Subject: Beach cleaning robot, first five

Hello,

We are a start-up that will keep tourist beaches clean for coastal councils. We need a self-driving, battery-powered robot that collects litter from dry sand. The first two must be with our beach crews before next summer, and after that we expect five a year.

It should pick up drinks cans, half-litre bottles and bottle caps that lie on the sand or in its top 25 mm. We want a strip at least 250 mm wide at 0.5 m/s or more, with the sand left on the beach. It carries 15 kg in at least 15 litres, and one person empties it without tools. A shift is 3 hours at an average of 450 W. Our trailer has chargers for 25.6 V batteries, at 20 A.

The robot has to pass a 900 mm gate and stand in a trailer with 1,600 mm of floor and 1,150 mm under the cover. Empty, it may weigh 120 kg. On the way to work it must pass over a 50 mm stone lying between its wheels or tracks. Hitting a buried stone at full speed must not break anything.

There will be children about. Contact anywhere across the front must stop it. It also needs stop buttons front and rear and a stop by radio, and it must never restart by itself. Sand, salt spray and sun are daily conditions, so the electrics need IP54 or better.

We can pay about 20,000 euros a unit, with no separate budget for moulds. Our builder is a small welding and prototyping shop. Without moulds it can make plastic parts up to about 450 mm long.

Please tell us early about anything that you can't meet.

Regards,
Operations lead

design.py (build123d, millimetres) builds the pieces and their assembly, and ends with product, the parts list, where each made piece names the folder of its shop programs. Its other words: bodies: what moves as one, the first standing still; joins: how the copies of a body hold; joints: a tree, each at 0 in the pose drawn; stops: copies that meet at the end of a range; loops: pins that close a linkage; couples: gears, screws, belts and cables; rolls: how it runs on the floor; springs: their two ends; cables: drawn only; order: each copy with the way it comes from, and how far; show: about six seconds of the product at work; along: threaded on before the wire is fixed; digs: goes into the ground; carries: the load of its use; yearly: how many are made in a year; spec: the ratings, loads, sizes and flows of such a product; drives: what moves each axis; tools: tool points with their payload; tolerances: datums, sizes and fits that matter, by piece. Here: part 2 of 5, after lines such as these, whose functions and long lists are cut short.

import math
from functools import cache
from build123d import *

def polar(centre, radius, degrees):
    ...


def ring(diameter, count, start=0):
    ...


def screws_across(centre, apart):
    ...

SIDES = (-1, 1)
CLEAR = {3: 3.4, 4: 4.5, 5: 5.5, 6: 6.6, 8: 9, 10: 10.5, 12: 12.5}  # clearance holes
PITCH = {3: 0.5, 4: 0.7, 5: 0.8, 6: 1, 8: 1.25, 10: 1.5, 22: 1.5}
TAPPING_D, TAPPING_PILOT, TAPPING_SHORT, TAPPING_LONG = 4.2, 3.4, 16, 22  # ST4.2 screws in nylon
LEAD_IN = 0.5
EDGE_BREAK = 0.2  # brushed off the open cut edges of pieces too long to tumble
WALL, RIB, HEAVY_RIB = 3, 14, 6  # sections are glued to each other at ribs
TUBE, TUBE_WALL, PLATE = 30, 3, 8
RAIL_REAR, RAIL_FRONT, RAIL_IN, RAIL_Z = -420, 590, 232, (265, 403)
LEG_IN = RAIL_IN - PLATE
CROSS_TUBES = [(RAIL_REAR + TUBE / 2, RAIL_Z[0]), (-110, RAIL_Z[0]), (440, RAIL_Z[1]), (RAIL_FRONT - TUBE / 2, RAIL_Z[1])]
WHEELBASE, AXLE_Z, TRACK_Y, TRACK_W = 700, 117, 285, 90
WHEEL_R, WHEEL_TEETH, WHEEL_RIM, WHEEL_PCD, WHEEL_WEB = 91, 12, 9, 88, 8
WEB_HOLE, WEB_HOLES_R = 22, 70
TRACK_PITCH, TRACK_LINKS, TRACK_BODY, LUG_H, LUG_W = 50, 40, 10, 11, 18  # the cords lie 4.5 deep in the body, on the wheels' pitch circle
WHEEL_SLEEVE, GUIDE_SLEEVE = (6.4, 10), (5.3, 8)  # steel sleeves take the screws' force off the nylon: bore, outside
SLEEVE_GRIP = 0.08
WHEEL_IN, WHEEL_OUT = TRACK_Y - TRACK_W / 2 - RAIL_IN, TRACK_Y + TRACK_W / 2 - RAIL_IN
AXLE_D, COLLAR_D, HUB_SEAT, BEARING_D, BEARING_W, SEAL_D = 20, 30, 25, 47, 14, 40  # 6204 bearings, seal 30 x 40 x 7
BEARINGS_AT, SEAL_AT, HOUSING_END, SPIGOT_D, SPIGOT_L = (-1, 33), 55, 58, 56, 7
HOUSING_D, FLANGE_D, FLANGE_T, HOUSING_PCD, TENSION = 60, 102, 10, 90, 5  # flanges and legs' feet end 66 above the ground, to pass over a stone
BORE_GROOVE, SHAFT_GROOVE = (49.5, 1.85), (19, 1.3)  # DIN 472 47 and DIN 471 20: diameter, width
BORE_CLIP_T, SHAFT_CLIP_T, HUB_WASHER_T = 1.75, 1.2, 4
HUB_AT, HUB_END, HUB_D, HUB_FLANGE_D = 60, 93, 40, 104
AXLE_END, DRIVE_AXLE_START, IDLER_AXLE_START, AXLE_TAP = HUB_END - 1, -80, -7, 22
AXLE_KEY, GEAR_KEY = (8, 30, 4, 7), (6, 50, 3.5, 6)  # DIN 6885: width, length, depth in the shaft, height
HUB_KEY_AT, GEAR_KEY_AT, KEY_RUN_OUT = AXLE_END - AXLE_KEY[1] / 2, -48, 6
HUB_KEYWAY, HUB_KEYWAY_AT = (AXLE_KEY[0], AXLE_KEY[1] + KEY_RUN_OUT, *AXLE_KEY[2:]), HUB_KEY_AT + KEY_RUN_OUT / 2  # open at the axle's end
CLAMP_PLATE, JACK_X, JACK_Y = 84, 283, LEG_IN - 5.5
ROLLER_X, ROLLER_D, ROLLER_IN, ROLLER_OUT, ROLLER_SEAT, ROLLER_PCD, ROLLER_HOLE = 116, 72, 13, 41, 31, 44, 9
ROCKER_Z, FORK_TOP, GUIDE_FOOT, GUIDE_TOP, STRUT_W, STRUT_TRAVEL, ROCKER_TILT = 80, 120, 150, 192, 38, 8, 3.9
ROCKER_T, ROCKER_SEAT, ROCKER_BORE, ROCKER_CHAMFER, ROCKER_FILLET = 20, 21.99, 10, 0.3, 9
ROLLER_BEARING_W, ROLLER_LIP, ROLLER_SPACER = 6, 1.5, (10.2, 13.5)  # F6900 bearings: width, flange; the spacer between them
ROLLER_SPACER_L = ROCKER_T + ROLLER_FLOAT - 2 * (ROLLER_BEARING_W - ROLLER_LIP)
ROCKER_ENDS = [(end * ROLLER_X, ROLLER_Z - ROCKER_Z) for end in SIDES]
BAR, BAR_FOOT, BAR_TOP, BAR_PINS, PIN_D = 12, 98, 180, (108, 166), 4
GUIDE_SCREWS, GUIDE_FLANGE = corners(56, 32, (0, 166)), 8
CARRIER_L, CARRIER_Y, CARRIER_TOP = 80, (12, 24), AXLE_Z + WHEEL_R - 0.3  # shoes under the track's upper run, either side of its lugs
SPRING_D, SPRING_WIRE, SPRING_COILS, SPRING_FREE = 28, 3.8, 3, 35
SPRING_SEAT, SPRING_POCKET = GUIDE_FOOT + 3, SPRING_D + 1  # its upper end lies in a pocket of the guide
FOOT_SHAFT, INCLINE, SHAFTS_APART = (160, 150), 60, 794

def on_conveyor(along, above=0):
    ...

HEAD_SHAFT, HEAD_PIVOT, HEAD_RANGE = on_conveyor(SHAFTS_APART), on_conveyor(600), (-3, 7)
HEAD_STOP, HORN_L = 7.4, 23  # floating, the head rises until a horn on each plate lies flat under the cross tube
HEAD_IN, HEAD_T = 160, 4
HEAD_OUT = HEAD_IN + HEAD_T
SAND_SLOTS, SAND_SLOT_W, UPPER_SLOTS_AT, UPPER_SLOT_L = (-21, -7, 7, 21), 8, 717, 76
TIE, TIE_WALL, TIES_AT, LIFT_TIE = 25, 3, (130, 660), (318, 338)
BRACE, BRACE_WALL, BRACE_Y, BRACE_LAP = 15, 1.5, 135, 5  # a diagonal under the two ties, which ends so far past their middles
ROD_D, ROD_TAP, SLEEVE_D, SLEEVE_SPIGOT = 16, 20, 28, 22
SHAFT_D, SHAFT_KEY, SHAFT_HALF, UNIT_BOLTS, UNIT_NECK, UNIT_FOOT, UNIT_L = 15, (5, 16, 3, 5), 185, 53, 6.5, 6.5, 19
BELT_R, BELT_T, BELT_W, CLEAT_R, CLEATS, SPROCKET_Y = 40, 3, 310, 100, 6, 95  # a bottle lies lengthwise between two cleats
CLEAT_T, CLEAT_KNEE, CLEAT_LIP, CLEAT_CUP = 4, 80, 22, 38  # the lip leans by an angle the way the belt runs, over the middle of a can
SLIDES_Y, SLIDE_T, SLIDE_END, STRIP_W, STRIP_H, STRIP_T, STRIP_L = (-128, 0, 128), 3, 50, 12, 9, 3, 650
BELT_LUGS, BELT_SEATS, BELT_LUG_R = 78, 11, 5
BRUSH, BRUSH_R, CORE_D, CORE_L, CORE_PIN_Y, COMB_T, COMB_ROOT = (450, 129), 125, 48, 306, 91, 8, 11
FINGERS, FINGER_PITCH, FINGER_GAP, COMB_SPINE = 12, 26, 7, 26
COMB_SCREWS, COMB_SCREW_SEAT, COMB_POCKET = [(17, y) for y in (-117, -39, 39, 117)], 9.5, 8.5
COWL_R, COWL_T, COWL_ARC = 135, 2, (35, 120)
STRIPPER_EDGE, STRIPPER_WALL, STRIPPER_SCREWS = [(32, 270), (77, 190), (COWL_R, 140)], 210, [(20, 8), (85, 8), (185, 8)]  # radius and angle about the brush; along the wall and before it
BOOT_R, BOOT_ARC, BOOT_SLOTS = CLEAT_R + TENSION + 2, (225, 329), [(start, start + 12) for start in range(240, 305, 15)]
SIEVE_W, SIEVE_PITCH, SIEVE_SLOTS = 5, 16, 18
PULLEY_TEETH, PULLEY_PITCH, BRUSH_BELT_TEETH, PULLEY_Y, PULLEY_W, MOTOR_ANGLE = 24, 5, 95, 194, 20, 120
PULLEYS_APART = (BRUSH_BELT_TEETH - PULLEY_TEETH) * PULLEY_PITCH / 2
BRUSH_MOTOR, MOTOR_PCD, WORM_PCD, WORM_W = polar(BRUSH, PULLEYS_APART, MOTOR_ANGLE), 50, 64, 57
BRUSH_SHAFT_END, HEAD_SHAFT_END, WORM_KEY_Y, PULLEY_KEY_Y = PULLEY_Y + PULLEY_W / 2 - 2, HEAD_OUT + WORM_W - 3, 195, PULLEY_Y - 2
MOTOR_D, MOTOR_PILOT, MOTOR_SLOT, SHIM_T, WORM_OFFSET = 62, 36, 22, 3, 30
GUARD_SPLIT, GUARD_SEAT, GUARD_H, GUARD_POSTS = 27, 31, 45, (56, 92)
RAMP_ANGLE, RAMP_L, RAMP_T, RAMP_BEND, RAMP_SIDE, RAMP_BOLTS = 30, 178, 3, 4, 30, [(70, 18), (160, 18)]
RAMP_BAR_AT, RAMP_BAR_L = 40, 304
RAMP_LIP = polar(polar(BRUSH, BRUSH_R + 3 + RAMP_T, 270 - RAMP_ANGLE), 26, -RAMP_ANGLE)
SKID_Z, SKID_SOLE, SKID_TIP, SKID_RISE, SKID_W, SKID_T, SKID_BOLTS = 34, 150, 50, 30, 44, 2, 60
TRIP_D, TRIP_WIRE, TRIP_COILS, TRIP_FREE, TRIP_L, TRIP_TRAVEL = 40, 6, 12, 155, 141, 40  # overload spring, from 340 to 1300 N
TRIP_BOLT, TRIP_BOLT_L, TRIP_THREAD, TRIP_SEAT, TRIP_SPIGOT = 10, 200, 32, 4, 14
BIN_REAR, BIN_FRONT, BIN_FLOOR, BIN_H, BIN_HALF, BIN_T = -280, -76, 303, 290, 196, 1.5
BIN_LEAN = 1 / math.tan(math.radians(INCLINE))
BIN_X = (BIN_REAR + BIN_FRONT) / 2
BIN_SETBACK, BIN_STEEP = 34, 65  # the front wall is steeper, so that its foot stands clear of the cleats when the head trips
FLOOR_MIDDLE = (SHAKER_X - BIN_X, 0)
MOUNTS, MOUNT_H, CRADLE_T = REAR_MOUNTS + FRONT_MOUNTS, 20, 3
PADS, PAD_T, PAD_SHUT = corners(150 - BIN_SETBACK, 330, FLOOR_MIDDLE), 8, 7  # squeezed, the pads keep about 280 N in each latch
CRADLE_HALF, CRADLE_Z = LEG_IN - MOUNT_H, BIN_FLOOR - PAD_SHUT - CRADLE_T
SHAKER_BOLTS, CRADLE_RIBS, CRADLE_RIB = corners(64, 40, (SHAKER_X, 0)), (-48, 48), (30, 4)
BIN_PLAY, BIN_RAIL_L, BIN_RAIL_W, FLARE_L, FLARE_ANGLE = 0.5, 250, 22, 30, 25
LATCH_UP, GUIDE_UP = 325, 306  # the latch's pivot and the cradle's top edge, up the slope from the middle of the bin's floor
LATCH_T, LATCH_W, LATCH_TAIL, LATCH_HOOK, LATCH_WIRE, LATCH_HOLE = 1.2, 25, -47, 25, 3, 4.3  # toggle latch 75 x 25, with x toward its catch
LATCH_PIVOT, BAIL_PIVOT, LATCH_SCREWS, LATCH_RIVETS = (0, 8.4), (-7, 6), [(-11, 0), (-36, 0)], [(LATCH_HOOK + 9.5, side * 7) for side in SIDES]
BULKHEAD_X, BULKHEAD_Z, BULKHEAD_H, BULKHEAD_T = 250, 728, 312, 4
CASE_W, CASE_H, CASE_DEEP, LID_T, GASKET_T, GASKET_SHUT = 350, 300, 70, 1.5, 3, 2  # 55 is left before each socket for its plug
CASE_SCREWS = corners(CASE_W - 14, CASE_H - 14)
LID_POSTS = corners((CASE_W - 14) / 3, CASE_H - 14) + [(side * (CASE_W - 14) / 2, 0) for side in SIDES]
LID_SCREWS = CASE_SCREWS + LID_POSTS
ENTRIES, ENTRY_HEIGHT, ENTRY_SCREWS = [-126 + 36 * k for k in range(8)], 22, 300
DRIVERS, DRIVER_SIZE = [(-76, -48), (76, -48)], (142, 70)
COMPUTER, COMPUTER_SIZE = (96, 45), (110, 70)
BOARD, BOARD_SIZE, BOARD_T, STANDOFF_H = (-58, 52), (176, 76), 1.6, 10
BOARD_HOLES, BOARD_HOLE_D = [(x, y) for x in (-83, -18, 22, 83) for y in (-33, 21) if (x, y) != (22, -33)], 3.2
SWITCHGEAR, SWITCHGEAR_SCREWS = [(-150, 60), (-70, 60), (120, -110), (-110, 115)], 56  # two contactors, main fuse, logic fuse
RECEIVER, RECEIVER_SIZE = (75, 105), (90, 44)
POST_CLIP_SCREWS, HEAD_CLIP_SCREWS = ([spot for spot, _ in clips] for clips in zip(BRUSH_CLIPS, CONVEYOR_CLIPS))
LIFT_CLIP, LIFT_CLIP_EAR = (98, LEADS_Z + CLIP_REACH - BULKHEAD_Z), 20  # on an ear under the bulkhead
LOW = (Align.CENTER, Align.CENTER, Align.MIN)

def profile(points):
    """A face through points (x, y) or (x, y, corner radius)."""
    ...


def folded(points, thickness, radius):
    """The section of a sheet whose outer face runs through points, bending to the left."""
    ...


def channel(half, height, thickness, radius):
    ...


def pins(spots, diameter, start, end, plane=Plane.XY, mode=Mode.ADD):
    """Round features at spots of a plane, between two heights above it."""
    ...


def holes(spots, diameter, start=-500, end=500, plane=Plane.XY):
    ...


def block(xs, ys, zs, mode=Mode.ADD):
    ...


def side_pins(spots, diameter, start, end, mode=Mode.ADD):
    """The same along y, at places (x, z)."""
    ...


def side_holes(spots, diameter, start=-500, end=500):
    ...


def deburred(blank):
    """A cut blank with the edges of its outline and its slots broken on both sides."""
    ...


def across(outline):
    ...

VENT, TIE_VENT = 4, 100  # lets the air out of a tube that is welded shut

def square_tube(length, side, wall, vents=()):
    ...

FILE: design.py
def make_clamp_plate():
    """Its bolts go into the idler's housing from inside, so the track is tensioned with the wheel on."""
    with BuildPart() as plate:
        with BuildSketch():
            RectangleRounded(CLAMP_PLATE, CLAMP_PLATE, 10)
        extrude(amount=PLATE)
        holes(ring(HOUSING_PCD, 4, 45), CLEAR[6])
    return plate.part


# Running gear


def revolved(outline):
    """Turns an outline (radius, height) about z."""
    with BuildSketch(Plane.XZ) as half:
        add(profile(outline))
    revolve(half.sketch, axis=Axis.Z)


def blind_thread(d, end, depth):
    """A tapped hole down the axis; its core hole goes three pitches deeper."""
    holes([(0, 0)], d, end - depth, end)
    holes([(0, 0)], round(d - PITCH[d] + 0.01, 1), end - depth - math.copysign(3 * PITCH[d], depth), end)


def keyway(key, diameter, at):
    width, length = key[:2]
    with BuildSketch(key_seat(key, diameter, at)) as slot:
        SlotOverall(length, width)
    extrude(slot.sketch, amount=width, mode=Mode.SUBTRACT)


def key_seat(key, diameter, at):
    return Plane((diameter / 2 - key[2], 0, at), x_dir=(0, 0, 1), z_dir=(1, 0, 0))


def keyway_top(key, diameter):
    return diameter / 2 + key[3] - key[2] + 0.3


def hub_keyway(key, diameter):
    block((0, keyway_top(key, diameter)), (-key[0] / 2, key[0] / 2), (-200, 200), Mode.SUBTRACT)


C = LEAD_IN
BEARING_SHOULDER = BEARINGS_AT[1] + BEARING_W
HOUSING_OUTSIDE = [(SPIGOT_D / 2 - C, -SPIGOT_L), (SPIGOT_D / 2, C - SPIGOT_L), (SPIGOT_D / 2, 0), (FLANGE_D / 2, 0), (FLANGE_D / 2, FLANGE_T),
                   (HOUSING_D / 2, FLANGE_T), (HOUSING_D / 2, HOUSING_END - 1), (HOUSING_D / 2 - 1, HOUSING_END)]
HOUSING_BORE = [(BEARING_D / 2 + C, -SPIGOT_L), (BEARING_D / 2, C - SPIGOT_L), (BEARING_D / 2, BEARING_SHOULDER), (SEAL_D / 2 + C, BEARING_SHOULDER), (SEAL_D / 2, BEARING_SHOULDER + C),
                (SEAL_D / 2, SEAL_AT), (COLLAR_D / 2 + 1, SEAL_AT), (COLLAR_D / 2 + 1, HOUSING_END)]
HUB_OUTSIDE = [(HUB_FLANGE_D / 2, HUB_AT), (HUB_FLANGE_D / 2, HUB_AT + FLANGE_T), (HUB_D / 2, HUB_AT + FLANGE_T), (HUB_D / 2, HUB_END - 1), (HUB_D / 2 - 1, HUB_END)]
HUB_BORE = [(HUB_SEAT / 2 + C, HUB_AT), (HUB_SEAT / 2, HUB_AT + C), (HUB_SEAT / 2, HUB_END)]
WHEEL_SEAT = HUB_AT + FLANGE_T


def make_bearing_housing():
    with BuildPart() as housing:
        revolved(HOUSING_OUTSIDE + HOUSING_BORE[::-1])
        holes([(0, 0)], BORE_GROOVE[0], BEARINGS_AT[0] - BORE_GROOVE[1], BEARINGS_AT[0])
        holes(ring(HOUSING_PCD, 4, 45), CLEAR[6])  # for a gear motor
        holes(ring(HOUSING_PCD, 4), 6)  # for a clamp plate
    return housing.part


SPACER_D, SPACER_BORE, SPACER_L = BEARING_D - 0.2, 41, BEARINGS_AT[1] - BEARINGS_AT[0] - BEARING_W
AXLE_SPACER = (AXLE_D + 0.3, 26)


def make_bearing_spacer():
    with BuildPart() as spacer:
        Cylinder(SPACER_D / 2, SPACER_L, align=LOW)
        holes([(0, 0)], SPACER_BORE)
    return spacer.part


def make_axle_spacer():
    """Backs the outboard inner ring while the axle is pressed in."""
    return make_ring(*AXLE_SPACER, SPACER_L)


def axle_outline(start):
    seat, slip, hub = AXLE_D / 2, AXLE_D / 2 - 0.015, HUB_SEAT / 2 - 0.01  # bearings k5, inboard end f7, hub g6
    return [(slip - C, start), (slip, start + C), (slip, BEARINGS_AT[0] - 1), (seat, BEARINGS_AT[0]), (seat, BEARING_SHOULDER), (COLLAR_D / 2 - 1, BEARING_SHOULDER), (COLLAR_D / 2, BEARING_SHOULDER + 2),
            (COLLAR_D / 2, HUB_AT), (hub, HUB_AT), (hub, AXLE_END - C), (hub - C, AXLE_END)]


def axle(start, driven):
    with BuildPart() as shaft:
        revolved([(0, start), *axle_outline(start), (0, AXLE_END)])
        holes([(0, 0)], AXLE_D + 1, BEARINGS_AT[0] - SHAFT_GROOVE[1], BEARINGS_AT[0])
        pins([(0, 0)], SHAFT_GROOVE[0], BEARINGS_AT[0] - SHAFT_GROOVE[1], BEARINGS_AT[0])
        blind_thread(8, AXLE_END, AXLE_TAP)
        keyway(HUB_KEYWAY, HUB_SEAT, HUB_KEYWAY_AT)
        if driven:
            keyway(GEAR_KEY, AXLE_D, GEAR_KEY_AT)
    return shaft.part


def make_drive_axle():
    return axle(DRIVE_AXLE_START, driven=True)


def make_idler_axle():
    return axle(IDLER_AXLE_START, driven=False)


def make_hub():
    with BuildPart() as hub:
        revolved(HUB_OUTSIDE + HUB_BORE[::-1])
        hub_keyway(AXLE_KEY, HUB_SEAT)
        holes(ring(WHEEL_PCD, 6), 6)
    return hub.part


def make_hub_washer():
    with BuildPart() as washer:
        Cylinder(HUB_SEAT / 2 + 4, HUB_WASHER_T, align=LOW)
        holes([(0, 0)], CLEAR[8])
    return washer.part


def make_wheel():
    """Sprocket and idler: the track's lugs enter the windows in its rim."""
    inside = WHEEL_R - WHEEL_RIM
    with BuildPart() as wheel:
        revolved([(HUB_D / 2 + 1.2, WHEEL_SEAT), (58, WHEEL_SEAT), (58, WHEEL_SEAT + WHEEL_WEB), (25, WHEEL_SEAT + WHEEL_WEB), (25, WHEEL_OUT - 4), (inside, WHEEL_OUT - 4), (inside, WHEEL_IN + 4), (inside - 8, WHEEL_IN + 4), (inside - 8, WHEEL_IN),
                  (WHEEL_R - 0.1, WHEEL_IN), (WHEEL_R - 0.1, WHEEL_OUT - 1), (WHEEL_R - 1.1, WHEEL_OUT), (HUB_D / 2 + 3, WHEEL_OUT), (HUB_D / 2 + 0.2, HUB_END), (HUB_D / 2 + 0.2, WHEEL_SEAT + 1)])
        pins(ring(WHEEL_PCD, 6), 23, WHEEL_SEAT, WHEEL_OUT - 1)
        with BuildSketch(Plane.XY.offset(WHEEL_SEAT)):  # the web runs out to the rim; its holes let the sand out
            Circle(inside + 1)
            Circle(WHEEL_PCD / 2, mode=Mode.SUBTRACT)
            with PolarLocations(WEB_HOLES_R, WHEEL_TEETH, 180 / WHEEL_TEETH):
                Circle(WEB_HOLE / 2, mode=Mode.SUBTRACT)
        extrude(amount=WHEEL_WEB)
        holes(ring(WHEEL_PCD, 6), WHEEL_SLEEVE[1] - SLEEVE_GRIP)
        holes(ring(WHEEL_PCD, 6), 17, WHEEL_SEAT + WHEEL_WEB, WHEEL_OUT)
        holes(ring(2 * WHEEL_R + 20, WHEEL_TEETH), 28)  # scallops let the sand out
        with Locations((0, 0, TRACK_Y - RAIL_IN)):
            with PolarLocations(WHEEL_R, WHEEL_TEETH):
                Box(2 * WHEEL_RIM + 6, 18, LUG_W + 2, mode=Mode.SUBTRACT)
        with Locations([(0, 0, TRACK_Y - RAIL_IN + side * 27) for side in SIDES]):  # sand is pressed through the rim and cannot pack on it
            with PolarLocations(WHEEL_R, WHEEL_TEETH, 180 / WHEEL_TEETH):
                Box(2 * WHEEL_RIM + 12, 16, 22, mode=Mode.SUBTRACT)
    return wheel.part


def on_loop(run, apart, radius, height=0):
    """The place on a belt round two equal wheels, at x = 0 and x = apart, with y pointing outward."""
    arc = math.pi * radius
    lap, rest = divmod(run % (2 * (apart + arc)), apart + arc)
    turn = math.degrees(max(rest - apart, 0) / radius)
    along = min(rest, apart)
    return Pos(apart - along if lap else along, 0) * Rot(0, 0, -turn - 180 * lap) * Pos(0, radius + height)


def make_track():
    pitch_r = (TRACK_PITCH * TRACK_LINKS - 2 * WHEELBASE) / (2 * math.pi)
    links = [on_loop(k * TRACK_PITCH, WHEELBASE, pitch_r, WHEEL_R - pitch_r) for k in range(TRACK_LINKS)]
    tread = AXLE_Z - WHEEL_R
    with BuildPart() as track:
        with BuildSketch():
            with Locations((WHEELBASE / 2, 0)):
                SlotCenterToCenter(WHEELBASE, 2 * (WHEEL_R + TRACK_BODY))
                SlotCenterToCenter(WHEELBASE, 2 * WHEEL_R, mode=Mode.SUBTRACT)
            with Locations(links):
                Polygon((-16, TRACK_BODY - 3), (16, TRACK_BODY - 3), (10, tread), (-10, tread), align=None)
        extrude(amount=TRACK_W / 2, both=True)
        with BuildSketch():  # drive lugs
            with Locations(links):
                Polygon((-5, -LUG_H), (5, -LUG_H), (8.5, 1), (-8.5, 1), align=None)
        extrude(amount=LUG_W / 2, both=True)
    return track.part


def make_strut_guide():
    half = STRUT_W / 2
    with BuildPart() as guide:
        block((-half, half), (RAIL_IN - TRACK_Y, half), (GUIDE_FOOT, GUIDE_TOP))
        with BuildSketch(Plane.XZ.offset(TRACK_Y - RAIL_IN)):
            with Locations((0, (GUIDE_TOP + GUIDE_FOOT - 10) / 2)):
                RectangleRounded(74, GUIDE_TOP - GUIDE_FOOT + 10, 6)
        extrude(amount=-GUIDE_FLANGE)
        side_holes(GUIDE_SCREWS, GUIDE_SLEEVE[1] - SLEEVE_GRIP)
        shoe = [(half, GUIDE_TOP - 4), (CARRIER_L / 2, CARRIER_TOP - 10), (CARRIER_L / 2, CARRIER_TOP - 6, 2), (half + 3, CARRIER_TOP, 40)]
        with BuildSketch(Plane.XZ.offset(CARRIER_Y[0]), Plane.XZ.offset(-CARRIER_Y[1])):
            add(profile(shoe + [(-x, *rest) for x, *rest in shoe[::-1]]))
        extrude(amount=CARRIER_Y[1] - CARRIER_Y[0])
        with BuildSketch(Plane.XY.offset(GUIDE_FOOT)):  # blind, so that no sand falls in
            Rectangle(BAR + 0.4, BAR + 0.4)
        extrude(amount=BAR_TOP + STRUT_TRAVEL + 1 - GUIDE_FOOT, mode=Mode.SUBTRACT)
        holes([(0, 0)], SPRING_POCKET, GUIDE_FOOT, SPRING_SEAT)
        chamfer(guide.faces().filter_by(Plane.XY).filter_by_position(Axis.Z, SPRING_SEAT, SPRING_SEAT)[0].inner_wires()[0].edges(), 0.8)
        with BuildSketch(Plane.YZ):  # the stop pin's slot
            with Locations((0, BAR_PINS[1] + STRUT_TRAVEL / 2)):
                SlotOverall(STRUT_TRAVEL + PIN_D, PIN_D + 0.4, rotation=90)
        extrude(amount=half, both=True, mode=Mode.SUBTRACT)
    return guide.part


def make_strut_bar():
    with BuildPart() as bar:
        block((-BAR / 2, BAR / 2), (-BAR / 2, BAR / 2), (BAR_FOOT, BAR_TOP))
        holes([(0, z) for z in BAR_PINS], PIN_D, plane=Plane.YZ)
    return bar.part


def make_strut_spring():
    with BuildPart() as spring:
        Cylinder(SPRING_D / 2, SPRING_SEAT - FORK_TOP, align=LOW)
        holes([(0, 0)], SPRING_D - 2 * SPRING_WIRE)
    return spring.part


def make_fork():
    half, foot = STRUT_W / 2, ROCKER_Z - 11
    with BuildPart() as fork:
        with BuildSketch(Plane.XZ):
            add(profile([(-half, foot, 8), (half, foot, 8), (half, FORK_TOP, 2), (-half, FORK_TOP, 2)]))
        extrude(amount=half, both=True)
        block((-half, half), (-ROCKER_T / 2 - 0.3, ROCKER_T / 2 + 0.3), (foot, ROCKER_Z + 14), Mode.SUBTRACT)
        block((-BAR / 2 - 0.1, BAR / 2 + 0.1), (-BAR / 2 - 0.1, BAR / 2 + 0.1), (BAR_FOOT, FORK_TOP), Mode.SUBTRACT)
        holes([(0, BAR_PINS[0])], PIN_D, plane=Plane.YZ)
        side_holes([(0, ROCKER_Z)], 8.1)
    return fork.part


def make_rocker():
    drop = ROCKER_ENDS[0][1]
    with BuildPart() as rocker:
        with BuildSketch() as outline:
            add(profile([(-ROLLER_X, drop - 7), (0, -11, 200), (ROLLER_X, drop - 7), (ROLLER_X, drop + 7), (0, 13, 120), (-ROLLER_X, drop + 7)]))
            with Locations(ROCKER_ENDS):
                Circle(16)
            fillet(outline.vertices().filter_by(lambda corner: abs(corner.X) > ROLLER_X / 2), ROCKER_FILLET)
        extrude(amount=ROCKER_T)
        holes(ROCKER_ENDS, ROCKER_SEAT)  # F6900 bearings, M7
        holes([(0, 0)], ROCKER_BORE)  # polymer bush, H7
        chamfer([edge for face in rocker.faces().filter_by(Plane.XY) for wire in face.inner_wires() for edge in wire.edges()], ROCKER_CHAMFER)
    return rocker.part


ROLLER_BOSS, SHIELD_EDGE, SHIELD_R = ROLLER_SPACER_L / 2 + ROLLER_BEARING_W, ROCKER_T / 2 + 0.5, (13, 16)  # a collar shrouds the bearing's flange and seal
ROLLER_SLEEVE_L, ROLLER_FIT = ROLLER_SEAT - ROLLER_BOSS, ROLLER_SPACER[1] - SLEEVE_GRIP
ROLLER_OUTSIDE = [(SHIELD_R[1], SHIELD_EDGE), (SHIELD_R[1], ROLLER_IN), (ROLLER_D / 2 - 1, ROLLER_IN), (ROLLER_D / 2, ROLLER_IN + 1), (ROLLER_D / 2, ROLLER_OUT - 1), (ROLLER_D / 2 - 1, ROLLER_OUT)]
ROLLER_BORE = [(11, ROLLER_OUT), (11, ROLLER_SEAT), (ROLLER_FIT / 2, ROLLER_SEAT), (ROLLER_FIT / 2, ROLLER_BOSS + 0.5), (SHIELD_R[0], ROLLER_BOSS + 0.5), (SHIELD_R[0], SHIELD_EDGE)]


def make_roller():
    with BuildPart() as roller:
        revolved(ROLLER_OUTSIDE + ROLLER_BORE)
        holes(ring(ROLLER_PCD, 6), ROLLER_HOLE)
    return roller.part


def make_roller_spacer():
    return make_ring(*ROLLER_SPACER, ROLLER_SPACER_L)


def make_roller_sleeve():
    """Carries the screw's force through the roller to the bearing."""
    return make_ring(*ROLLER_SPACER, ROLLER_SLEEVE_L)


# Pick-up head, its shafts along their own z


def plane_across(spot, degrees, y=0):
    """A plane at a place (x, z) with its normal along +y and its x turned up from the robot's by an angle."""
    way = polar((0, 0), 1, degrees)
    return Plane((spot[0], y, spot[1]), x_dir=(way[0], 0, way[1]), z_dir=(0, 1, 0))


def on_ramp(along, above):
    return polar(polar(RAMP_LIP, along, 180 - RAMP_ANGLE), above, 90 - RAMP_ANGLE)


def on_stripper(along, before=0):
    return polar(polar(polar(BRUSH, *STRIPPER_EDGE[-1]), along, 180 - INCLINE), before, 90 - INCLINE)


def under_stop(behind):
    """The place on the head that comes to lie under the cross tube, so far behind its middle."""
    x, z = CROSS_TUBES[2][0] - behind - HEAD_PIVOT[0], CROSS_TUBES[2][1] - TUBE / 2 - HEAD_PIVOT[1]
    return polar(HEAD_PIVOT, math.hypot(x, z), math.degrees(math.atan2(z, x)) - HEAD_STOP)


def bolts_about(centre, diameter, count, start):
    return [(centre[0] + a, centre[1] + b) for a, b in ring(diameter, count, start)]


SLOPE = 180 - INCLINE
UNIT_PLACES = [(BRUSH, -1, MOTOR_ANGLE), (BRUSH, 1, MOTOR_ANGLE), (FOOT_SHAFT, -1, SLOPE), (FOOT_SHAFT, 1, SLOPE), (HEAD_SHAFT, -1, SLOPE)]  # place, side, angle
MOTOR_SCREWS, WORM_SCREWS = bolts_about(BRUSH_MOTOR, MOTOR_PCD, 4, MOTOR_ANGLE + 45), bolts_about(HEAD_SHAFT, WORM_PCD, 4, SLOPE + 45)
GUARD_SCREWS = [polar(BRUSH, along, MOTOR_ANGLE) for along in GUARD_POSTS]
TIE_L, CORE_PINS, SPROCKET_PINS = 2 * HEAD_IN, (-CORE_PIN_Y, CORE_PIN_Y), [side * (SPROCKET_Y + 16) for side in SIDES]
RAMP_SCREWS = [on_ramp(*bolt) for bolt in RAMP_BOLTS]
SKID_SCREWS = [RAMP_SCREWS[0], polar(RAMP_SCREWS[0], SKID_BOLTS, 0)]
SKID_X, SKID_BOLT_UP = RAMP_SCREWS[0][0] + SKID_BOLTS / 2, RAMP_SCREWS[0][1] - SKID_Z
COMBS = [Rot(0, 0, 45 + 90 * k) * Rot(90, 0, 0) for k in range(4)]
BRACE_SPAN = (TIES_AT[1] - TIES_AT[0], 2 * BRACE_Y)
SLIDE_TOP = BELT_R - 0.5 - STRIP_T
LUG_ROWS = [Plane.XY.offset(side * SPROCKET_Y) for side in SIDES]


def head_plate_blank():
    with BuildPart() as plate:
        with BuildSketch():
            add(profile([(*on_conveyor(70, -48), 30), (*on_conveyor(10, -114), 30), (*on_conveyor(-62, -114), 100), (350, 36, 30),
                         (408, 7, 8), (490, 82, 25), (490, 170, 15), (572, 199, 6), (545, 252, 40), (418, 281, 40), (*under_stop(0), 4), (*under_stop(HORN_L), 4),
                         (335, 360, 10), (*on_stripper(STRIPPER_WALL + 4, 20), 15), (*on_conveyor(235, 85), 40),
                         (*on_conveyor(SHAFTS_APART + 50, 85), 60), (*on_conveyor(SHAFTS_APART + 50, -48), 30)]))
            with Locations([on_conveyor(along, above) for along in (255, 465) for above in SAND_SLOTS]):  # sand falls out between the belt's runs; no finger gets in
                SlotOverall(195, SAND_SLOT_W, rotation=SLOPE, mode=Mode.SUBTRACT)
            with Locations([on_conveyor(UPPER_SLOTS_AT, above) for above in SAND_SLOTS]):
                SlotOverall(UPPER_SLOT_L, SAND_SLOT_W, rotation=SLOPE, mode=Mode.SUBTRACT)
            with Locations(FOOT_SHAFT):  # slots to tension the conveyor's belt
                SlotCenterToCenter(2 * TENSION, SHAFT_D + 3, rotation=SLOPE, mode=Mode.SUBTRACT)
                with Locations(ring(UNIT_BOLTS, 2, SLOPE)):
                    Rectangle(2 * TENSION + UNIT_NECK, UNIT_NECK, rotation=SLOPE, mode=Mode.SUBTRACT)
            for spots, width in (([BRUSH_MOTOR], MOTOR_SLOT), (MOTOR_SCREWS, CLEAR[5])):  # and the brush's
                with Locations(spots):
                    SlotCenterToCenter(2 * TENSION, width, rotation=MOTOR_ANGLE, mode=Mode.SUBTRACT)
            for spot, angle in ((BRUSH, MOTOR_ANGLE), (HEAD_SHAFT, SLOPE)):  # ISO 8678 necks: the bearings' nuts are worked from outside alone
                with Locations(bolts_about(spot, UNIT_BOLTS, 2, angle)):
                    Rectangle(UNIT_NECK, UNIT_NECK, rotation=angle, mode=Mode.SUBTRACT)
        extrude(amount=HEAD_T)
        holes([BRUSH, HEAD_SHAFT], 20)
        holes([HEAD_PIVOT], SLEEVE_SPIGOT)  # H7
        holes(WORM_SCREWS + RAMP_SCREWS + SKID_SCREWS[1:], CLEAR[5])
        holes([on_stripper(*screw) for screw in STRIPPER_SCREWS], CLEAR[4])
        holes(GUARD_SCREWS + HEAD_CLIP_SCREWS, 4)
    return plate.part


def make_head_plate():
    return deburred(head_plate_blank())


def make_motor_shim():
    """Covers the brush motor's pilot, so that the motor slides on the plate."""
    with BuildPart() as shim:
        Cylinder(MOTOR_D / 2, SHIM_T, align=LOW)
        holes([(0, 0)], MOTOR_PILOT + 0.3)
        holes(ring(MOTOR_PCD, 4, 45), CLEAR[5])
    return shim.part

def make_stripper():
    """Its blades stand between the brush's fingers and peel the litter off them; its wall lays long pieces over onto the belt."""
    half, roof, root = HEAD_IN - 0.1, BRUSH_R + 4, COWL_ARC[1] + 1
    edge = [polar(BRUSH, *point) for point in STRIPPER_EDGE]
    eave = [polar(BRUSH, roof, root), polar(BRUSH, COWL_R + COWL_T, root)]
    screws = [on_stripper(*screw) for screw in STRIPPER_SCREWS]
    with BuildPart() as stripper:
        with BuildSketch(Plane.XZ):
            add(profile([edge[-1], *eave, on_stripper(5, WALL), on_stripper(STRIPPER_WALL, WALL), on_stripper(STRIPPER_WALL)]))
        extrude(amount=half, both=True)
        with BuildSketch(*[Plane.XZ.offset((k + 1 - FINGERS / 2) * FINGER_PITCH) for k in range(FINGERS - 1)]):
            with BuildLine():
                ThreePointArc(*edge)
                Polyline(edge[-1], on_stripper(70, 1), *eave[::-1], polar(BRUSH, CORE_D / 2, 180), BRUSH, edge[0])
            make_face()
            with Locations(BRUSH):
                Circle(COMB_SPINE + 2.5, mode=Mode.SUBTRACT)
            with Locations(BRUSH_MOTOR):
                Circle(MOTOR_D / 2 + TENSION + 2, mode=Mode.SUBTRACT)
        extrude(amount=WALL / 2, both=True)
        with BuildSketch(Plane.XZ):  # a rib from screw to screw
            with Locations(screws):
                Rectangle(WALL, 12, rotation=SLOPE)
        extrude(amount=half - 1, both=True)
        for side in SIDES:
            side_pins(screws, 13, side * (half - 18), side * half)
            side_holes(screws, TAPPING_PILOT, side * (half - 15), side * half)
    return stripper.part


def make_skid():
    """Its web lies on the head plate; the sole and two upturned tips are folded out of it."""
    bend = 2 * SKID_T
    heels = [(end * SKID_SOLE / 2, bend) for end in SIDES]
    tips = [polar(heel, SKID_TIP, 90 - end * (90 - SKID_RISE)) for end, heel in zip(SIDES, heels)]
    edge = [tips[0], *heels, tips[1]]
    with BuildPart() as skid:
        with BuildSketch():
            add(profile([*edge, polar(tips[1], bend, 90 + SKID_RISE), polar(tips[0], bend, 90 - SKID_RISE)]))
        extrude(amount=SKID_T)
        for start, end in zip(map(Vector, edge), map(Vector, edge[1:])):
            way = (end - start).normalized()
            with BuildSketch(Plane((start + end) / 2, x_dir=way.cross(Vector(0, 0, 1)), z_dir=-way)):
                add(folded([(-1, 0), (bend, 0), (bend, SKID_W)], SKID_T, SKID_T))
            extrude(amount=(end - start).length / 2 - LEAD_IN, both=True)
        holes(screws_across((0, SKID_BOLT_UP), SKID_BOLTS), CLEAR[5])
    return skid.part


def make_tie():
    return square_tube(TIE_L, TIE, TIE_WALL, (TIE_VENT,))


def make_brace():
    """Keeps the head from racking sideways when the robot steers."""
    return square_tube(round(math.hypot(*BRACE_SPAN)) + 2 * BRACE_LAP, BRACE, BRACE_WALL)


def make_belt_slide():
    """Its wear strip lies between two noses, which stay under the belt."""
    top = SLIDE_TOP + 1
    with BuildPart() as slide:
        with BuildSketch():
            add(profile([(SLIDE_END, TIE / 2), (SHAFTS_APART - SLIDE_END, TIE / 2), (SHAFTS_APART - SLIDE_END, top, 15), (SLIDE_END, top, 15)]))
            with Locations((SHAFTS_APART / 2, SLIDE_TOP)):
                Rectangle(STRIP_L + 6, STRIP_T, align=(Align.CENTER, Align.MIN), mode=Mode.SUBTRACT)
        extrude(amount=SLIDE_T)
    return slide.part


def make_wear_strip():
    """Clips over the slide's edge."""
    xs = ((SHAFTS_APART - STRIP_L) / 2, (SHAFTS_APART + STRIP_L) / 2)
    with BuildPart() as strip:
        block(xs, (SLIDE_TOP + STRIP_T - STRIP_H, SLIDE_TOP + STRIP_T), ((SLIDE_T - STRIP_W) / 2, (SLIDE_T + STRIP_W) / 2))
        chamfer(strip.edges().group_by(Axis.Y)[-1], 1.5)
        block(xs, (0, SLIDE_TOP), (0, SLIDE_T), Mode.SUBTRACT)
    return strip.part


def rolled(radius, arc):
    with BuildSketch(Plane.XZ) as cut:
        with Locations((radius, 0)):
            Rectangle(COWL_T, TIE_L, align=(Align.MIN, Align.CENTER))
    revolve(cut.sketch, axis=Axis.Z, revolution_arc=arc[1] - arc[0])


def make_cowl():
    with BuildPart() as cowl:
        rolled(COWL_R, COWL_ARC)
        chamfer(cowl.edges().filter_by(Axis.Z), EDGE_BREAK)
    return cowl.part


def make_boot():
    """The trough round the belt's foot, out of which the cleats scoop what falls off the ramp's end."""
    with BuildPart() as boot:
        rolled(BOOT_R, BOOT_ARC)
        for start, end in BOOT_SLOTS:
            with BuildSketch(Plane.XZ.rotated((0, 0, BOOT_ARC[1] - end))):
                with Locations((BOOT_R, 0)):
                    with GridLocations(0, SIEVE_PITCH, 1, SIEVE_SLOTS):
                        Rectangle(4 * COWL_T, SIEVE_W)
            revolve(axis=Axis.Z, revolution_arc=end - start, mode=Mode.SUBTRACT)
        chamfer(boot.faces().filter_by(GeomType.CYLINDER).edges().filter_by_position(Axis.Z, 1 - HEAD_IN, HEAD_IN - 1), EDGE_BREAK)
    return boot.part


def ramp_blank():
    half = HEAD_IN - 0.1
    with BuildPart() as ramp:
        with BuildSketch(Plane.YZ):
            add(channel(half, RAMP_SIDE, RAMP_T, RAMP_BEND))
        extrude(amount=RAMP_L)
        side_holes(RAMP_BOLTS, CLEAR[5])
        with BuildSketch():  # sand falls through
            with Locations((RAMP_L / 2 + 21, 0)):
                with GridLocations(0, SIEVE_PITCH, 1, SIEVE_SLOTS):
                    SlotOverall(120, SIEVE_W)
        extrude(amount=RAMP_T, mode=Mode.SUBTRACT)
    return ramp.part


def make_ramp():
    with BuildPart() as ramp:
        add(ramp_blank())
        chamfer(ramp.faces().filter_by(Plane.YZ).edges() + ramp.edges().filter_by(Axis.X).group_by(Axis.Z)[-1], EDGE_BREAK)
        chamfer([edge for face in ramp.faces().filter_by(Plane.XY) for slot in face.inner_wires() for edge in slot.edges()], EDGE_BREAK)
    return ramp.part


def make_ramp_bar():
    """Backs the lip against stones."""
    with BuildPart() as bar:
        Box(BAR, BAR, RAMP_BAR_L)
    return bar.part


SLEEVE_L = LEG_IN - HEAD_OUT - 0.5


def shaft_outline(diameter, start, end):
    return [(diameter / 2 - C, start), (diameter / 2, start + C), (diameter / 2, end - C), (diameter / 2 - C, end)]


def plain_shaft(diameter, start, end):
    revolved([(0, start), *shaft_outline(diameter, start, end), (0, end)])


def make_pivot_rod():
    with BuildPart() as rod:
        plain_shaft(ROD_D, -LEG_IN, LEG_IN)
        for side in SIDES:
            blind_thread(8, side * LEG_IN, side * ROD_TAP)
    return rod.part


SLEEVE_OUTSIDE = [(SLEEVE_SPIGOT / 2 - C, -HEAD_T), (SLEEVE_SPIGOT / 2 + 0.04, C - HEAD_T), (SLEEVE_SPIGOT / 2 + 0.04, 0), (SLEEVE_D / 2, 0), (SLEEVE_D / 2, SLEEVE_L)]
SLEEVE_BORE = ROD_D + 0.2


def make_pivot_sleeve():
    with BuildPart() as sleeve:
        revolved([(0, -HEAD_T), *SLEEVE_OUTSIDE, (0, SLEEVE_L)])
        holes([(0, 0)], SLEEVE_BORE)
    return sleeve.part


TRIP_STEM = TRIP_SEAT + TRIP_L - TRIP_TRAVEL
TRIP_OUTSIDE = [(TRIP_SPIGOT / 2 - C, -TUBE + C), (TRIP_SPIGOT / 2 + 0.04, 2 * C - TUBE), (TRIP_SPIGOT / 2 + 0.04, 0), (TRIP_D / 2 + 1, 0), (TRIP_D / 2 + 1, TRIP_SEAT),
                (TRIP_D / 2 - TRIP_WIRE - 1, TRIP_SEAT), (TRIP_D / 2 - TRIP_WIRE - 1, TRIP_STEM - 1), (TRIP_D / 2 - TRIP_WIRE - 2, TRIP_STEM)]
TRIP_BORE = TRIP_BOLT + 0.3


def make_trip_guide():
    """Seats the overload spring, guides its bolt and ends its travel."""
    with BuildPart() as guide:
        revolved([(0, TRIP_OUTSIDE[0][1]), *TRIP_OUTSIDE, (0, TRIP_STEM)])
        holes([(0, 0)], TRIP_BORE)
    return guide.part


def make_trip_spring():
    return make_ring(TRIP_D - 2 * TRIP_WIRE, TRIP_D, TRIP_L)


def make_trip_cap():
    return make_ring(CLEAR[TRIP_BOLT], TRIP_D + 2, TRIP_SEAT)


def line_shaft(end, pins_at, key_at=None):
    with BuildPart() as shaft:
        plain_shaft(SHAFT_D, -SHAFT_HALF, end)
        side_holes([(0, z) for z in pins_at], PIN_D)
        if key_at:
            keyway(SHAFT_KEY, SHAFT_D, key_at)
    return shaft.part


def make_brush_shaft():
    return line_shaft(BRUSH_SHAFT_END, CORE_PINS, PULLEY_KEY_Y)


def make_head_shaft():
    return line_shaft(HEAD_SHAFT_END, SPROCKET_PINS, WORM_KEY_Y)


def make_foot_shaft():
    return line_shaft(SHAFT_HALF, SPROCKET_PINS)


def make_belt_sprocket():
    """Two wheels on one hub, so that their seats are in line."""
    with BuildPart() as sprocket:
        with BuildSketch(*LUG_ROWS):
            Circle(BELT_R - 0.1)
            with PolarLocations(BELT_R, BELT_SEATS, 90):  # seats for the belt's lugs
                Circle(BELT_LUG_R + 1, mode=Mode.SUBTRACT)
            with PolarLocations(23, 5):
                Circle(6, mode=Mode.SUBTRACT)
        extrude(amount=8, both=True)
        pins([(0, 0)], 30, -SPROCKET_Y - 24, SPROCKET_Y + 24)
        holes([(0, 0)], SHAFT_D + 0.3)
        side_holes([(0, z) for z in SPROCKET_PINS], PIN_D)
    return sprocket.part


def make_conveyor_belt():
    middle = BELT_R + BELT_T / 2
    length = 2 * (SHAFTS_APART + math.pi * middle)
    pitch, knee = length / CLEATS, (-CLEAT_T / 2, CLEAT_KNEE - middle)
    cleat = folded([polar(knee, CLEAT_LIP, 90 - CLEAT_CUP), knee, (-CLEAT_T / 2, 0)], CLEAT_T, CLEAT_T)
    with BuildPart() as belt:
        with BuildSketch():
            with Locations((SHAFTS_APART / 2, 0)):
                SlotCenterToCenter(SHAFTS_APART, 2 * (BELT_R + BELT_T))
                SlotCenterToCenter(SHAFTS_APART, 2 * BELT_R, mode=Mode.SUBTRACT)
            with Locations([on_loop(SHAFTS_APART / 2 + k * pitch, SHAFTS_APART, middle) for k in range(CLEATS)]):
                add(cleat)
        extrude(amount=BELT_W / 2, both=True)
        with BuildSketch(Plane.XZ):  # open mesh
            with Locations((SHAFTS_APART / 2, 0)):
                with GridLocations(pitch / 2, SIEVE_PITCH, 4, SIEVE_SLOTS):  # drawn on the straight runs only
                    Rectangle(pitch / 2 - 20, SIEVE_W)
        extrude(amount=CLEAT_R, both=True, mode=Mode.SUBTRACT)
        with BuildSketch(*LUG_ROWS):  # drive lugs
            with Locations([on_loop(k * length / BELT_LUGS, SHAFTS_APART, middle, -BELT_T / 2) for k in range(BELT_LUGS)]):
                Polygon((-1.5, -BELT_LUG_R), (1.5, -BELT_LUG_R), (BELT_LUG_R, 0), (BELT_LUG_R, 1), (-BELT_LUG_R, 1), (-BELT_LUG_R, 0), align=None)
        extrude(amount=12, both=True)
    return belt.part


def make_brush_core():
    with BuildPart() as core:
        with BuildSketch():
            Circle(CORE_D / 2)
            Circle(SHAFT_D / 2 + 0.15, mode=Mode.SUBTRACT)
            with PolarLocations(COMB_ROOT, 4, 45):
                Rectangle(CORE_D, COMB_T + 0.2, align=(Align.MIN, Align.CENTER), mode=Mode.SUBTRACT)
        extrude(amount=CORE_L / 2, both=True)
        side_holes([(0, z) for z in CORE_PINS], PIN_D)
        for comb in COMBS:
            holes(COMB_SCREWS, TAPPING_PILOT, -CORE_D / 2, 0, Plane(comb))
            holes(COMB_SCREWS, CLEAR[4], 0, COMB_SCREW_SEAT, Plane(comb))
            with BuildSketch(Plane(comb).offset(COMB_SCREW_SEAT)):  # the pockets for the heads are open outward
                with Locations([(x + COMB_POCKET / 2, y) for x, y in COMB_SCREWS]):
                    SlotCenterToCenter(COMB_POCKET, COMB_POCKET)
            extrude(amount=CORE_D / 2 - COMB_SCREW_SEAT, mode=Mode.SUBTRACT)
    return core.part


def make_brush_comb():
    """Polyurethane of 90 Shore A: bent back by 40, its fingers push with the motor's 36 N."""
    with BuildPart() as comb:
        with BuildSketch():
            with Locations((COMB_ROOT, 0)):
                Rectangle(BRUSH_R - COMB_ROOT, FINGERS * FINGER_PITCH - FINGER_GAP, align=(Align.MIN, Align.CENTER))
            with Locations((COMB_SPINE + BRUSH_R / 2, 0)):
                with GridLocations(0, FINGER_PITCH, 1, FINGERS - 1):
                    SlotOverall(BRUSH_R, FINGER_GAP, mode=Mode.SUBTRACT)
        extrude(amount=COMB_T)
        holes(COMB_SCREWS, CLEAR[4])
    return comb.part


def belt_guard(start, end):
    """The guard is split, so that its cap comes off in the gap between head and leg."""
    width, posts = 68, [(x, 0) for x in GUARD_POSTS]
    with BuildPart() as guard:
        with BuildSketch():
            with Locations((PULLEYS_APART / 2, 0)):
                SlotCenterToCenter(PULLEYS_APART + 16, width)
        extrude(amount=GUARD_H)
        fillet(guard.edges().group_by(Axis.Z)[-1], 4)
        with BuildSketch():
            with Locations((PULLEYS_APART / 2, 0)):
                SlotCenterToCenter(PULLEYS_APART + 16, width - 2 * WALL)
        extrude(amount=GUARD_H - WALL, mode=Mode.SUBTRACT)
        block((GUARD_POSTS[0] - 8, GUARD_POSTS[1] + 8), (1 - width / 2, width / 2 - 1), (0, WALL))
        pins(posts, 14, 0, GUARD_H - 1)
        holes(posts, CLEAR[4])
        holes(posts, 8.5, GUARD_SEAT, GUARD_H)
        block((-width, PULLEYS_APART + width), (-width, width), (start, end), Mode.INTERSECT)
    return guard.part


def make_belt_guard():
    return belt_guard(0, GUARD_SPLIT)


def make_guard_cap():
    return belt_guard(GUARD_SPLIT, GUARD_H)


# Bin and cradle: the bin leans back as the conveyor does, and is drawn out along that slope

BIN_L, BIN_BEND, CRADLE_BEND = BIN_FRONT - BIN_REAR, 2, 3
FLOOR_L, FRONT_SLOPE = BIN_L - BIN_SETBACK, 180 - BIN_STEEP
BIN_WALL_FEET = (1.3, 2.4)  # the end walls are flush with the floor's edges, and begin so far up their slopes
BIN_WALL_L = BIN_H / math.sin(math.radians(INCLINE)) - 8
BIN_SIDE_H, EAR_RIM, HAND_HOLE, HAND_HOLE_AT, GRIP_D = 326, 20, (105, 34), (-184, 347), 12


def on_bin(x, along, behind=0, slope=SLOPE):
    """A place up the slope from a point of the bin's floor."""
    return polar(polar((x, BIN_FLOOR), along, slope), behind, slope + 90)


def make_bin_shell():
    half, square = BIN_L / 2, BIN_T + BIN_BEND + 0.5
    back = BIN_H * BIN_LEAN
    with BuildPart() as shell:
        with BuildSketch(Plane.YZ):
            add(channel(BIN_HALF, BIN_SIDE_H + 1, BIN_T, BIN_BEND))
        extrude(amount=400, both=True)
        edge, toe = half - BIN_SETBACK - 1, 20
        add(across([(-half, 0), (edge, 0), (edge, square), (half - toe * BIN_LEAN, toe, 10), (half - BIN_SIDE_H * BIN_LEAN, BIN_SIDE_H, 25), (-half - back, BIN_SIDE_H, 10), (-half - back, BIN_H, 6),
                    (-half - square * BIN_LEAN, square), (-half, square)]), mode=Mode.INTERSECT)
        with BuildSketch():  # sieve slots
            with Locations(FLOOR_MIDDLE):
                with GridLocations(72, 14, 2, 19):
                    SlotOverall(60, 5)
        extrude(amount=BIN_T, mode=Mode.SUBTRACT)
    return shell.part


def make_bin_wall():
    half = BIN_HALF - BIN_T
    with BuildPart() as wall:
        with BuildSketch():
            add(profile([(0, -half, 3), (BIN_WALL_L, -half), (BIN_WALL_L, half), (0, half, 3)]))
            with Locations((90, 0)):
                with GridLocations(0, 14, 1, 19):
                    SlotOverall(120, 5, mode=Mode.SUBTRACT)
        extrude(amount=BIN_T)
    return wall.part


def make_bin_ear():
    with BuildPart() as ear:
        with BuildSketch():
            RectangleRounded(HAND_HOLE[0] + 2 * EAR_RIM, HAND_HOLE[1] + 2 * EAR_RIM, EAR_RIM)
            SlotOverall(*HAND_HOLE, mode=Mode.SUBTRACT)
        extrude(amount=BIN_T)
    return ear.part


def make_bin_grip():
    """A bead over the upper edge of a hand hole."""
    with BuildPart() as grip:
        with BuildSketch(Plane.YZ):
            Circle(GRIP_D / 2)
            Rectangle(BIN_T + 0.3, GRIP_D, align=(Align.CENTER, Align.MIN), mode=Mode.SUBTRACT)
        extrude(amount=(HAND_HOLE[0] - HAND_HOLE[1]) / 2 - 1, both=True)
    return grip.part


def make_cradle():
    front, rear, lip = BIN_L / 2 - BIN_SETBACK + 11, -BIN_L / 2, 28
    local = lambda spot: (spot[0] - BIN_X, spot[1] - CRADLE_Z)
    square, inset = CRADLE_T + CRADLE_BEND + 2, 8
    with BuildPart() as cradle:
        with BuildSketch(Plane.YZ):
            add(channel(CRADLE_HALF, 300, CRADLE_T, CRADLE_BEND))
        extrude(amount=400, both=True)
        add(across([(rear + inset, 0), (front - inset - 5, 0), (front - inset - 5, square), (*local(on_bin(BIN_FRONT, 0, -6)), 4), (*local(on_bin(BIN_FRONT, BIN_RAIL_L, -6)), 10), (*local(on_bin(BIN_X, GUIDE_UP, -40)), 4),
                    (*local(on_bin(BIN_X, GUIDE_UP, 95)), 4), (*local(on_bin(BIN_REAR, 20, 7)), 10), (rear + inset, square)]), mode=Mode.INTERSECT)
        with BuildSketch(Plane.XZ):
            with Locations([local(on_bin(BIN_X, 150, side * 39)) for side in SIDES]):
                SlotOverall(200, 44, rotation=SLOPE)
        extrude(amount=CRADLE_HALF, both=True, mode=Mode.SUBTRACT)
        with BuildSketch(Plane.XZ):  # lips before and behind the bin
            add(folded([polar((rear, 0), lip, SLOPE), (rear, 0), (front, 0), polar((front, 0), lip, FRONT_SLOPE)], CRADLE_T, CRADLE_BEND))
        extrude(amount=CRADLE_HALF - 36, both=True)
        with BuildSketch():  # the sand falls between the drive motors
            with Locations(FLOOR_MIDDLE):
                with GridLocations(0, 170, 1, 2):
                    RectangleRounded(FLOOR_L - 40, 96, 10)
        extrude(amount=CRADLE_T, mode=Mode.SUBTRACT)
        holes([(x - BIN_X, y) for x, y in SHAKER_BOLTS], CLEAR[5])
        side_holes([local(spot) for spot in MOUNTS], CLEAR[6])
        side_holes([local(on_bin(BIN_X, LATCH_UP - x, y)) for x, y in LATCH_RIVETS], LATCH_HOLE)
    return cradle.part


def make_bin_rail():
    """The bin slides on its underside; the flare leads it in."""
    with BuildPart() as rail:
        with BuildSketch(Plane.XZ):
            add(folded([(0, 0), (BIN_RAIL_L, 0), polar((BIN_RAIL_L, 0), FLARE_L, FLARE_ANGLE)], CRADLE_T, CRADLE_BEND))
        extrude(amount=BIN_RAIL_W / 2, both=True)
    return rail.part


def make_latch_pad():
    """Brings the latch level with its catch on the cradle's side."""
    with BuildPart() as pad:
        with BuildSketch():
            with Locations((-19, 0)):
                SlotOverall(58, 20)
        extrude(amount=CRADLE_HALF - BIN_HALF)
        holes(LATCH_SCREWS, 4)
    return pad.part


def cradle_rib_blank():
    """Keeps the floor's own frequency well above the shaker's."""
    half, (height, thickness) = CRADLE_HALF - CRADLE_T - CRADLE_BEND - 1, CRADLE_RIB
    with BuildPart() as rib:
        with BuildSketch():
            add(profile([(-half, 0), (half, 0), (half, 10), (half - 80, height), (80 - half, height), (-half, 10)]))
        extrude(amount=thickness)
    return rib.part


def make_cradle_rib():
    return deburred(cradle_rib_blank())


def make_bin_guide():
    """Centres the bin sideways. Its two horns sit on the cradle's top edge and flare outward; the latch passes between them."""
    thick, half, stem = CRADLE_HALF - CRADLE_T - BIN_HALF - BIN_PLAY, 35, 15
    tip = polar((0, thick), FLARE_L + 5, -FLARE_ANGLE)
    with BuildPart() as guide:
        with BuildSketch(Plane.XZ):
            add(profile([(-40, 0), (0, 0), (0, -CRADLE_T), polar(tip, WALL, -90 - FLARE_ANGLE), tip, (0, thick, 10), (-40, thick)]))
        extrude(amount=half, both=True)
        block((20 - GUIDE_UP, -40), (-stem, stem), (0, thick))
        with BuildSketch(Plane.XZ):
            add(profile([(-8, thick), (0, 1), (0, -half), (2 * FLARE_L, -half), (2 * FLARE_L, thick)]))
        extrude(amount=LATCH_W / 2 + 5, both=True, mode=Mode.SUBTRACT)
        holes([(LATCH_UP - GUIDE_UP - x, y) for x, y in LATCH_RIVETS], 9)
    return guide.part


def make_cradle_pad():
    with BuildPart() as pad:
        with BuildSketch():
            RectangleRounded(16, 12, 2)
        extrude(amount=PAD_T)
    return pad.part


# Electrics


def unit_screws(centre, size):
    return screws_across(centre, size[0] - 12)


BOX_SCREWS = [spot for centre in DRIVERS for spot in unit_screws(centre, DRIVER_SIZE)] + unit_screws(COMPUTER, COMPUTER_SIZE)
STANDOFFS = [(BOARD[0] + x, BOARD[1] + y) for x, y in BOARD_HOLES]
GEAR_SCREWS = [spot for centre in SWITCHGEAR for spot in screws_across(centre, SWITCHGEAR_SCREWS)] + unit_screws(RECEIVER, RECEIVER_SIZE)


def make_bulkhead():
    with BuildPart() as bulkhead:
        with BuildSketch():
            Rectangle(2 * LEG_IN, BULKHEAD_H)
            with GridLocations(2 * LEG_IN, 0, 2, 1):  # four tabs are left to weld
                RectangleRounded(74, BULKHEAD_H - 80, 15, mode=Mode.SUBTRACT)
            SlotCenterPoint((LIFT_CLIP[0], -BULKHEAD_H / 2), LIFT_CLIP, LIFT_CLIP_EAR)
        extrude(amount=BULKHEAD_T)
        holes(CASE_SCREWS, CLEAR[4])
        holes([*BOX_SCREWS, *GEAR_SCREWS, LIFT_CLIP], 4)
        holes(STANDOFFS, 3)
    return bulkhead.part


def make_case():
    with BuildPart() as case:
        with BuildSketch():
            RectangleRounded(CASE_W, CASE_H, 7)
            RectangleRounded(CASE_W - 2 * WALL, CASE_H - 2 * WALL, 4, mode=Mode.SUBTRACT)
            with Locations(CASE_SCREWS):
                Circle(6.5)
        extrude(amount=CASE_DEEP)
        with BuildSketch(Plane.XY.offset(CASE_DEEP)):  # seat for the gasket
            RectangleRounded(CASE_W, CASE_H, 7)
            RectangleRounded(CASE_W - 16, CASE_H - 16, 4, mode=Mode.SUBTRACT)
        extrude(amount=-WALL)
        pins(LID_POSTS, 13, CASE_DEEP - 22, CASE_DEEP)
        pins(LID_SCREWS, 7, CASE_DEEP, CASE_DEEP + GASKET_SHUT)  # the lid is screwed down on these
        holes(LID_POSTS, TAPPING_PILOT, CASE_DEEP - 16, CASE_DEEP + GASKET_SHUT)
        screws = [(side * ENTRY_SCREWS / 2, ENTRY_HEIGHT) for side in SIDES]
        for side in SIDES:
            side_pins(screws, 11, side * (CASE_H / 2 - 16), side * (CASE_H / 2 - 1))
            side_holes(screws, TAPPING_PILOT, side * (CASE_H / 2 - 13), side * CASE_H / 2)
        with BuildSketch(Plane.XZ):  # windows for the cable entries
            with Locations((0, ENTRY_HEIGHT)):
                SlotOverall(ENTRY_SCREWS - 24, 20)
        extrude(amount=CASE_H, both=True, mode=Mode.SUBTRACT)
        holes(CASE_SCREWS, TAPPING_PILOT)
    return case.part


def make_gasket():
    with BuildPart() as gasket:
        with BuildSketch():
            RectangleRounded(CASE_W, CASE_H, 7)
            RectangleRounded(CASE_W - 28, CASE_H - 28, 4, mode=Mode.SUBTRACT)
        extrude(amount=GASKET_T)
        holes(LID_SCREWS, 7.2)
    return gasket.part


def make_lid():
    with BuildPart() as lid:
        with BuildSketch():
            RectangleRounded(CASE_W, CASE_H, 7)
        extrude(amount=LID_T)
        holes(LID_SCREWS, CLEAR[4])
    return lid.part


def make_control_board():
    with BuildPart() as board:
        Box(*BOARD_SIZE, BOARD_T, align=LOW)
        holes(BOARD_HOLES, BOARD_HOLE_D)
    return board.part


# Standard parts

CAP_HEADS = {3: (5.5, 3, 2.5), 4: (7, 4, 3), 5: (8.5, 5, 4), 6: (10, 6, 5), 8: (13, 8, 6)}  # ISO 4762: diameter, height, key
BUTTON_HEADS = {4: (7.6, 2.2, 2.5), 4.2: (8, 3.1, 2.5), 5: (9.5, 2.75, 3), 6: (10.5, 3.3, 4), 8: (14, 4.4, 5)}  # ISO 7380, and the pan head of ST4.2
LOCK_NUTS = {5: (8, 4.7, 6.2), 6: (10, 5.2, 7), 8: (13, 6.8, 9.2)}  # ISO 7040: across flats, hexagon, overall
SHOULDER_SCREWS = {6: (5, 9.5, 10, 4.5, 3), 8: (6, 11, 13, 5.5, 4), 10: (8, 13, 16, 7, 5)}  # ISO 7379: thread, its length, head, height, key
ORIGIN = [(0, 0)]


def hexagon(across_flats, start, end, mode=Mode.ADD):
    with BuildSketch(Plane.XY.offset(start)) as flat:
        RegularPolygon(across_flats / 2, 6, major_radius=False)
    extrude(flat.sketch, amount=end - start, mode=mode)


def make_cap_screw(d, length):
    head, height, key = CAP_HEADS[d]
    with BuildPart() as screw:
        pins(ORIGIN, d, -length, 0)
        pins(ORIGIN, head, 0, height)
        hexagon(key, 0.45 * height, height, Mode.SUBTRACT)
    return screw.part


def make_button_screw(d, length):
    head, height, key = BUTTON_HEADS[d]
    with BuildPart() as screw:
        revolved([(0, -length), (d / 2, -length), (d / 2, 0), (head / 2, 0), (head / 2, 0.25 * height), (0.4 * head, 0.7 * height), (0.26 * head, height), (0, height)])
        hexagon(key, 0.3 * height, height, Mode.SUBTRACT)
    return screw.part


def make_hexagon_bolt(d, length, across_flats, height):
    with BuildPart() as bolt:
        pins(ORIGIN, d, -length, 0)
        hexagon(across_flats, 0, height)
    return bolt.part


def make_carriage_bolt():
    """ISO 8678 M6 x 20: its short neck ends inside the head plate."""
    with BuildPart() as bolt:
        revolved([(0, -20), (3, -20), (3, 0), (7.1, 0), (7.1, 0.6), (5.3, 2.2), (2.7, 3.3), (0, 3.5)])
        block((-3, 3), (-3, 3), (-3, 0))
    return bolt.part
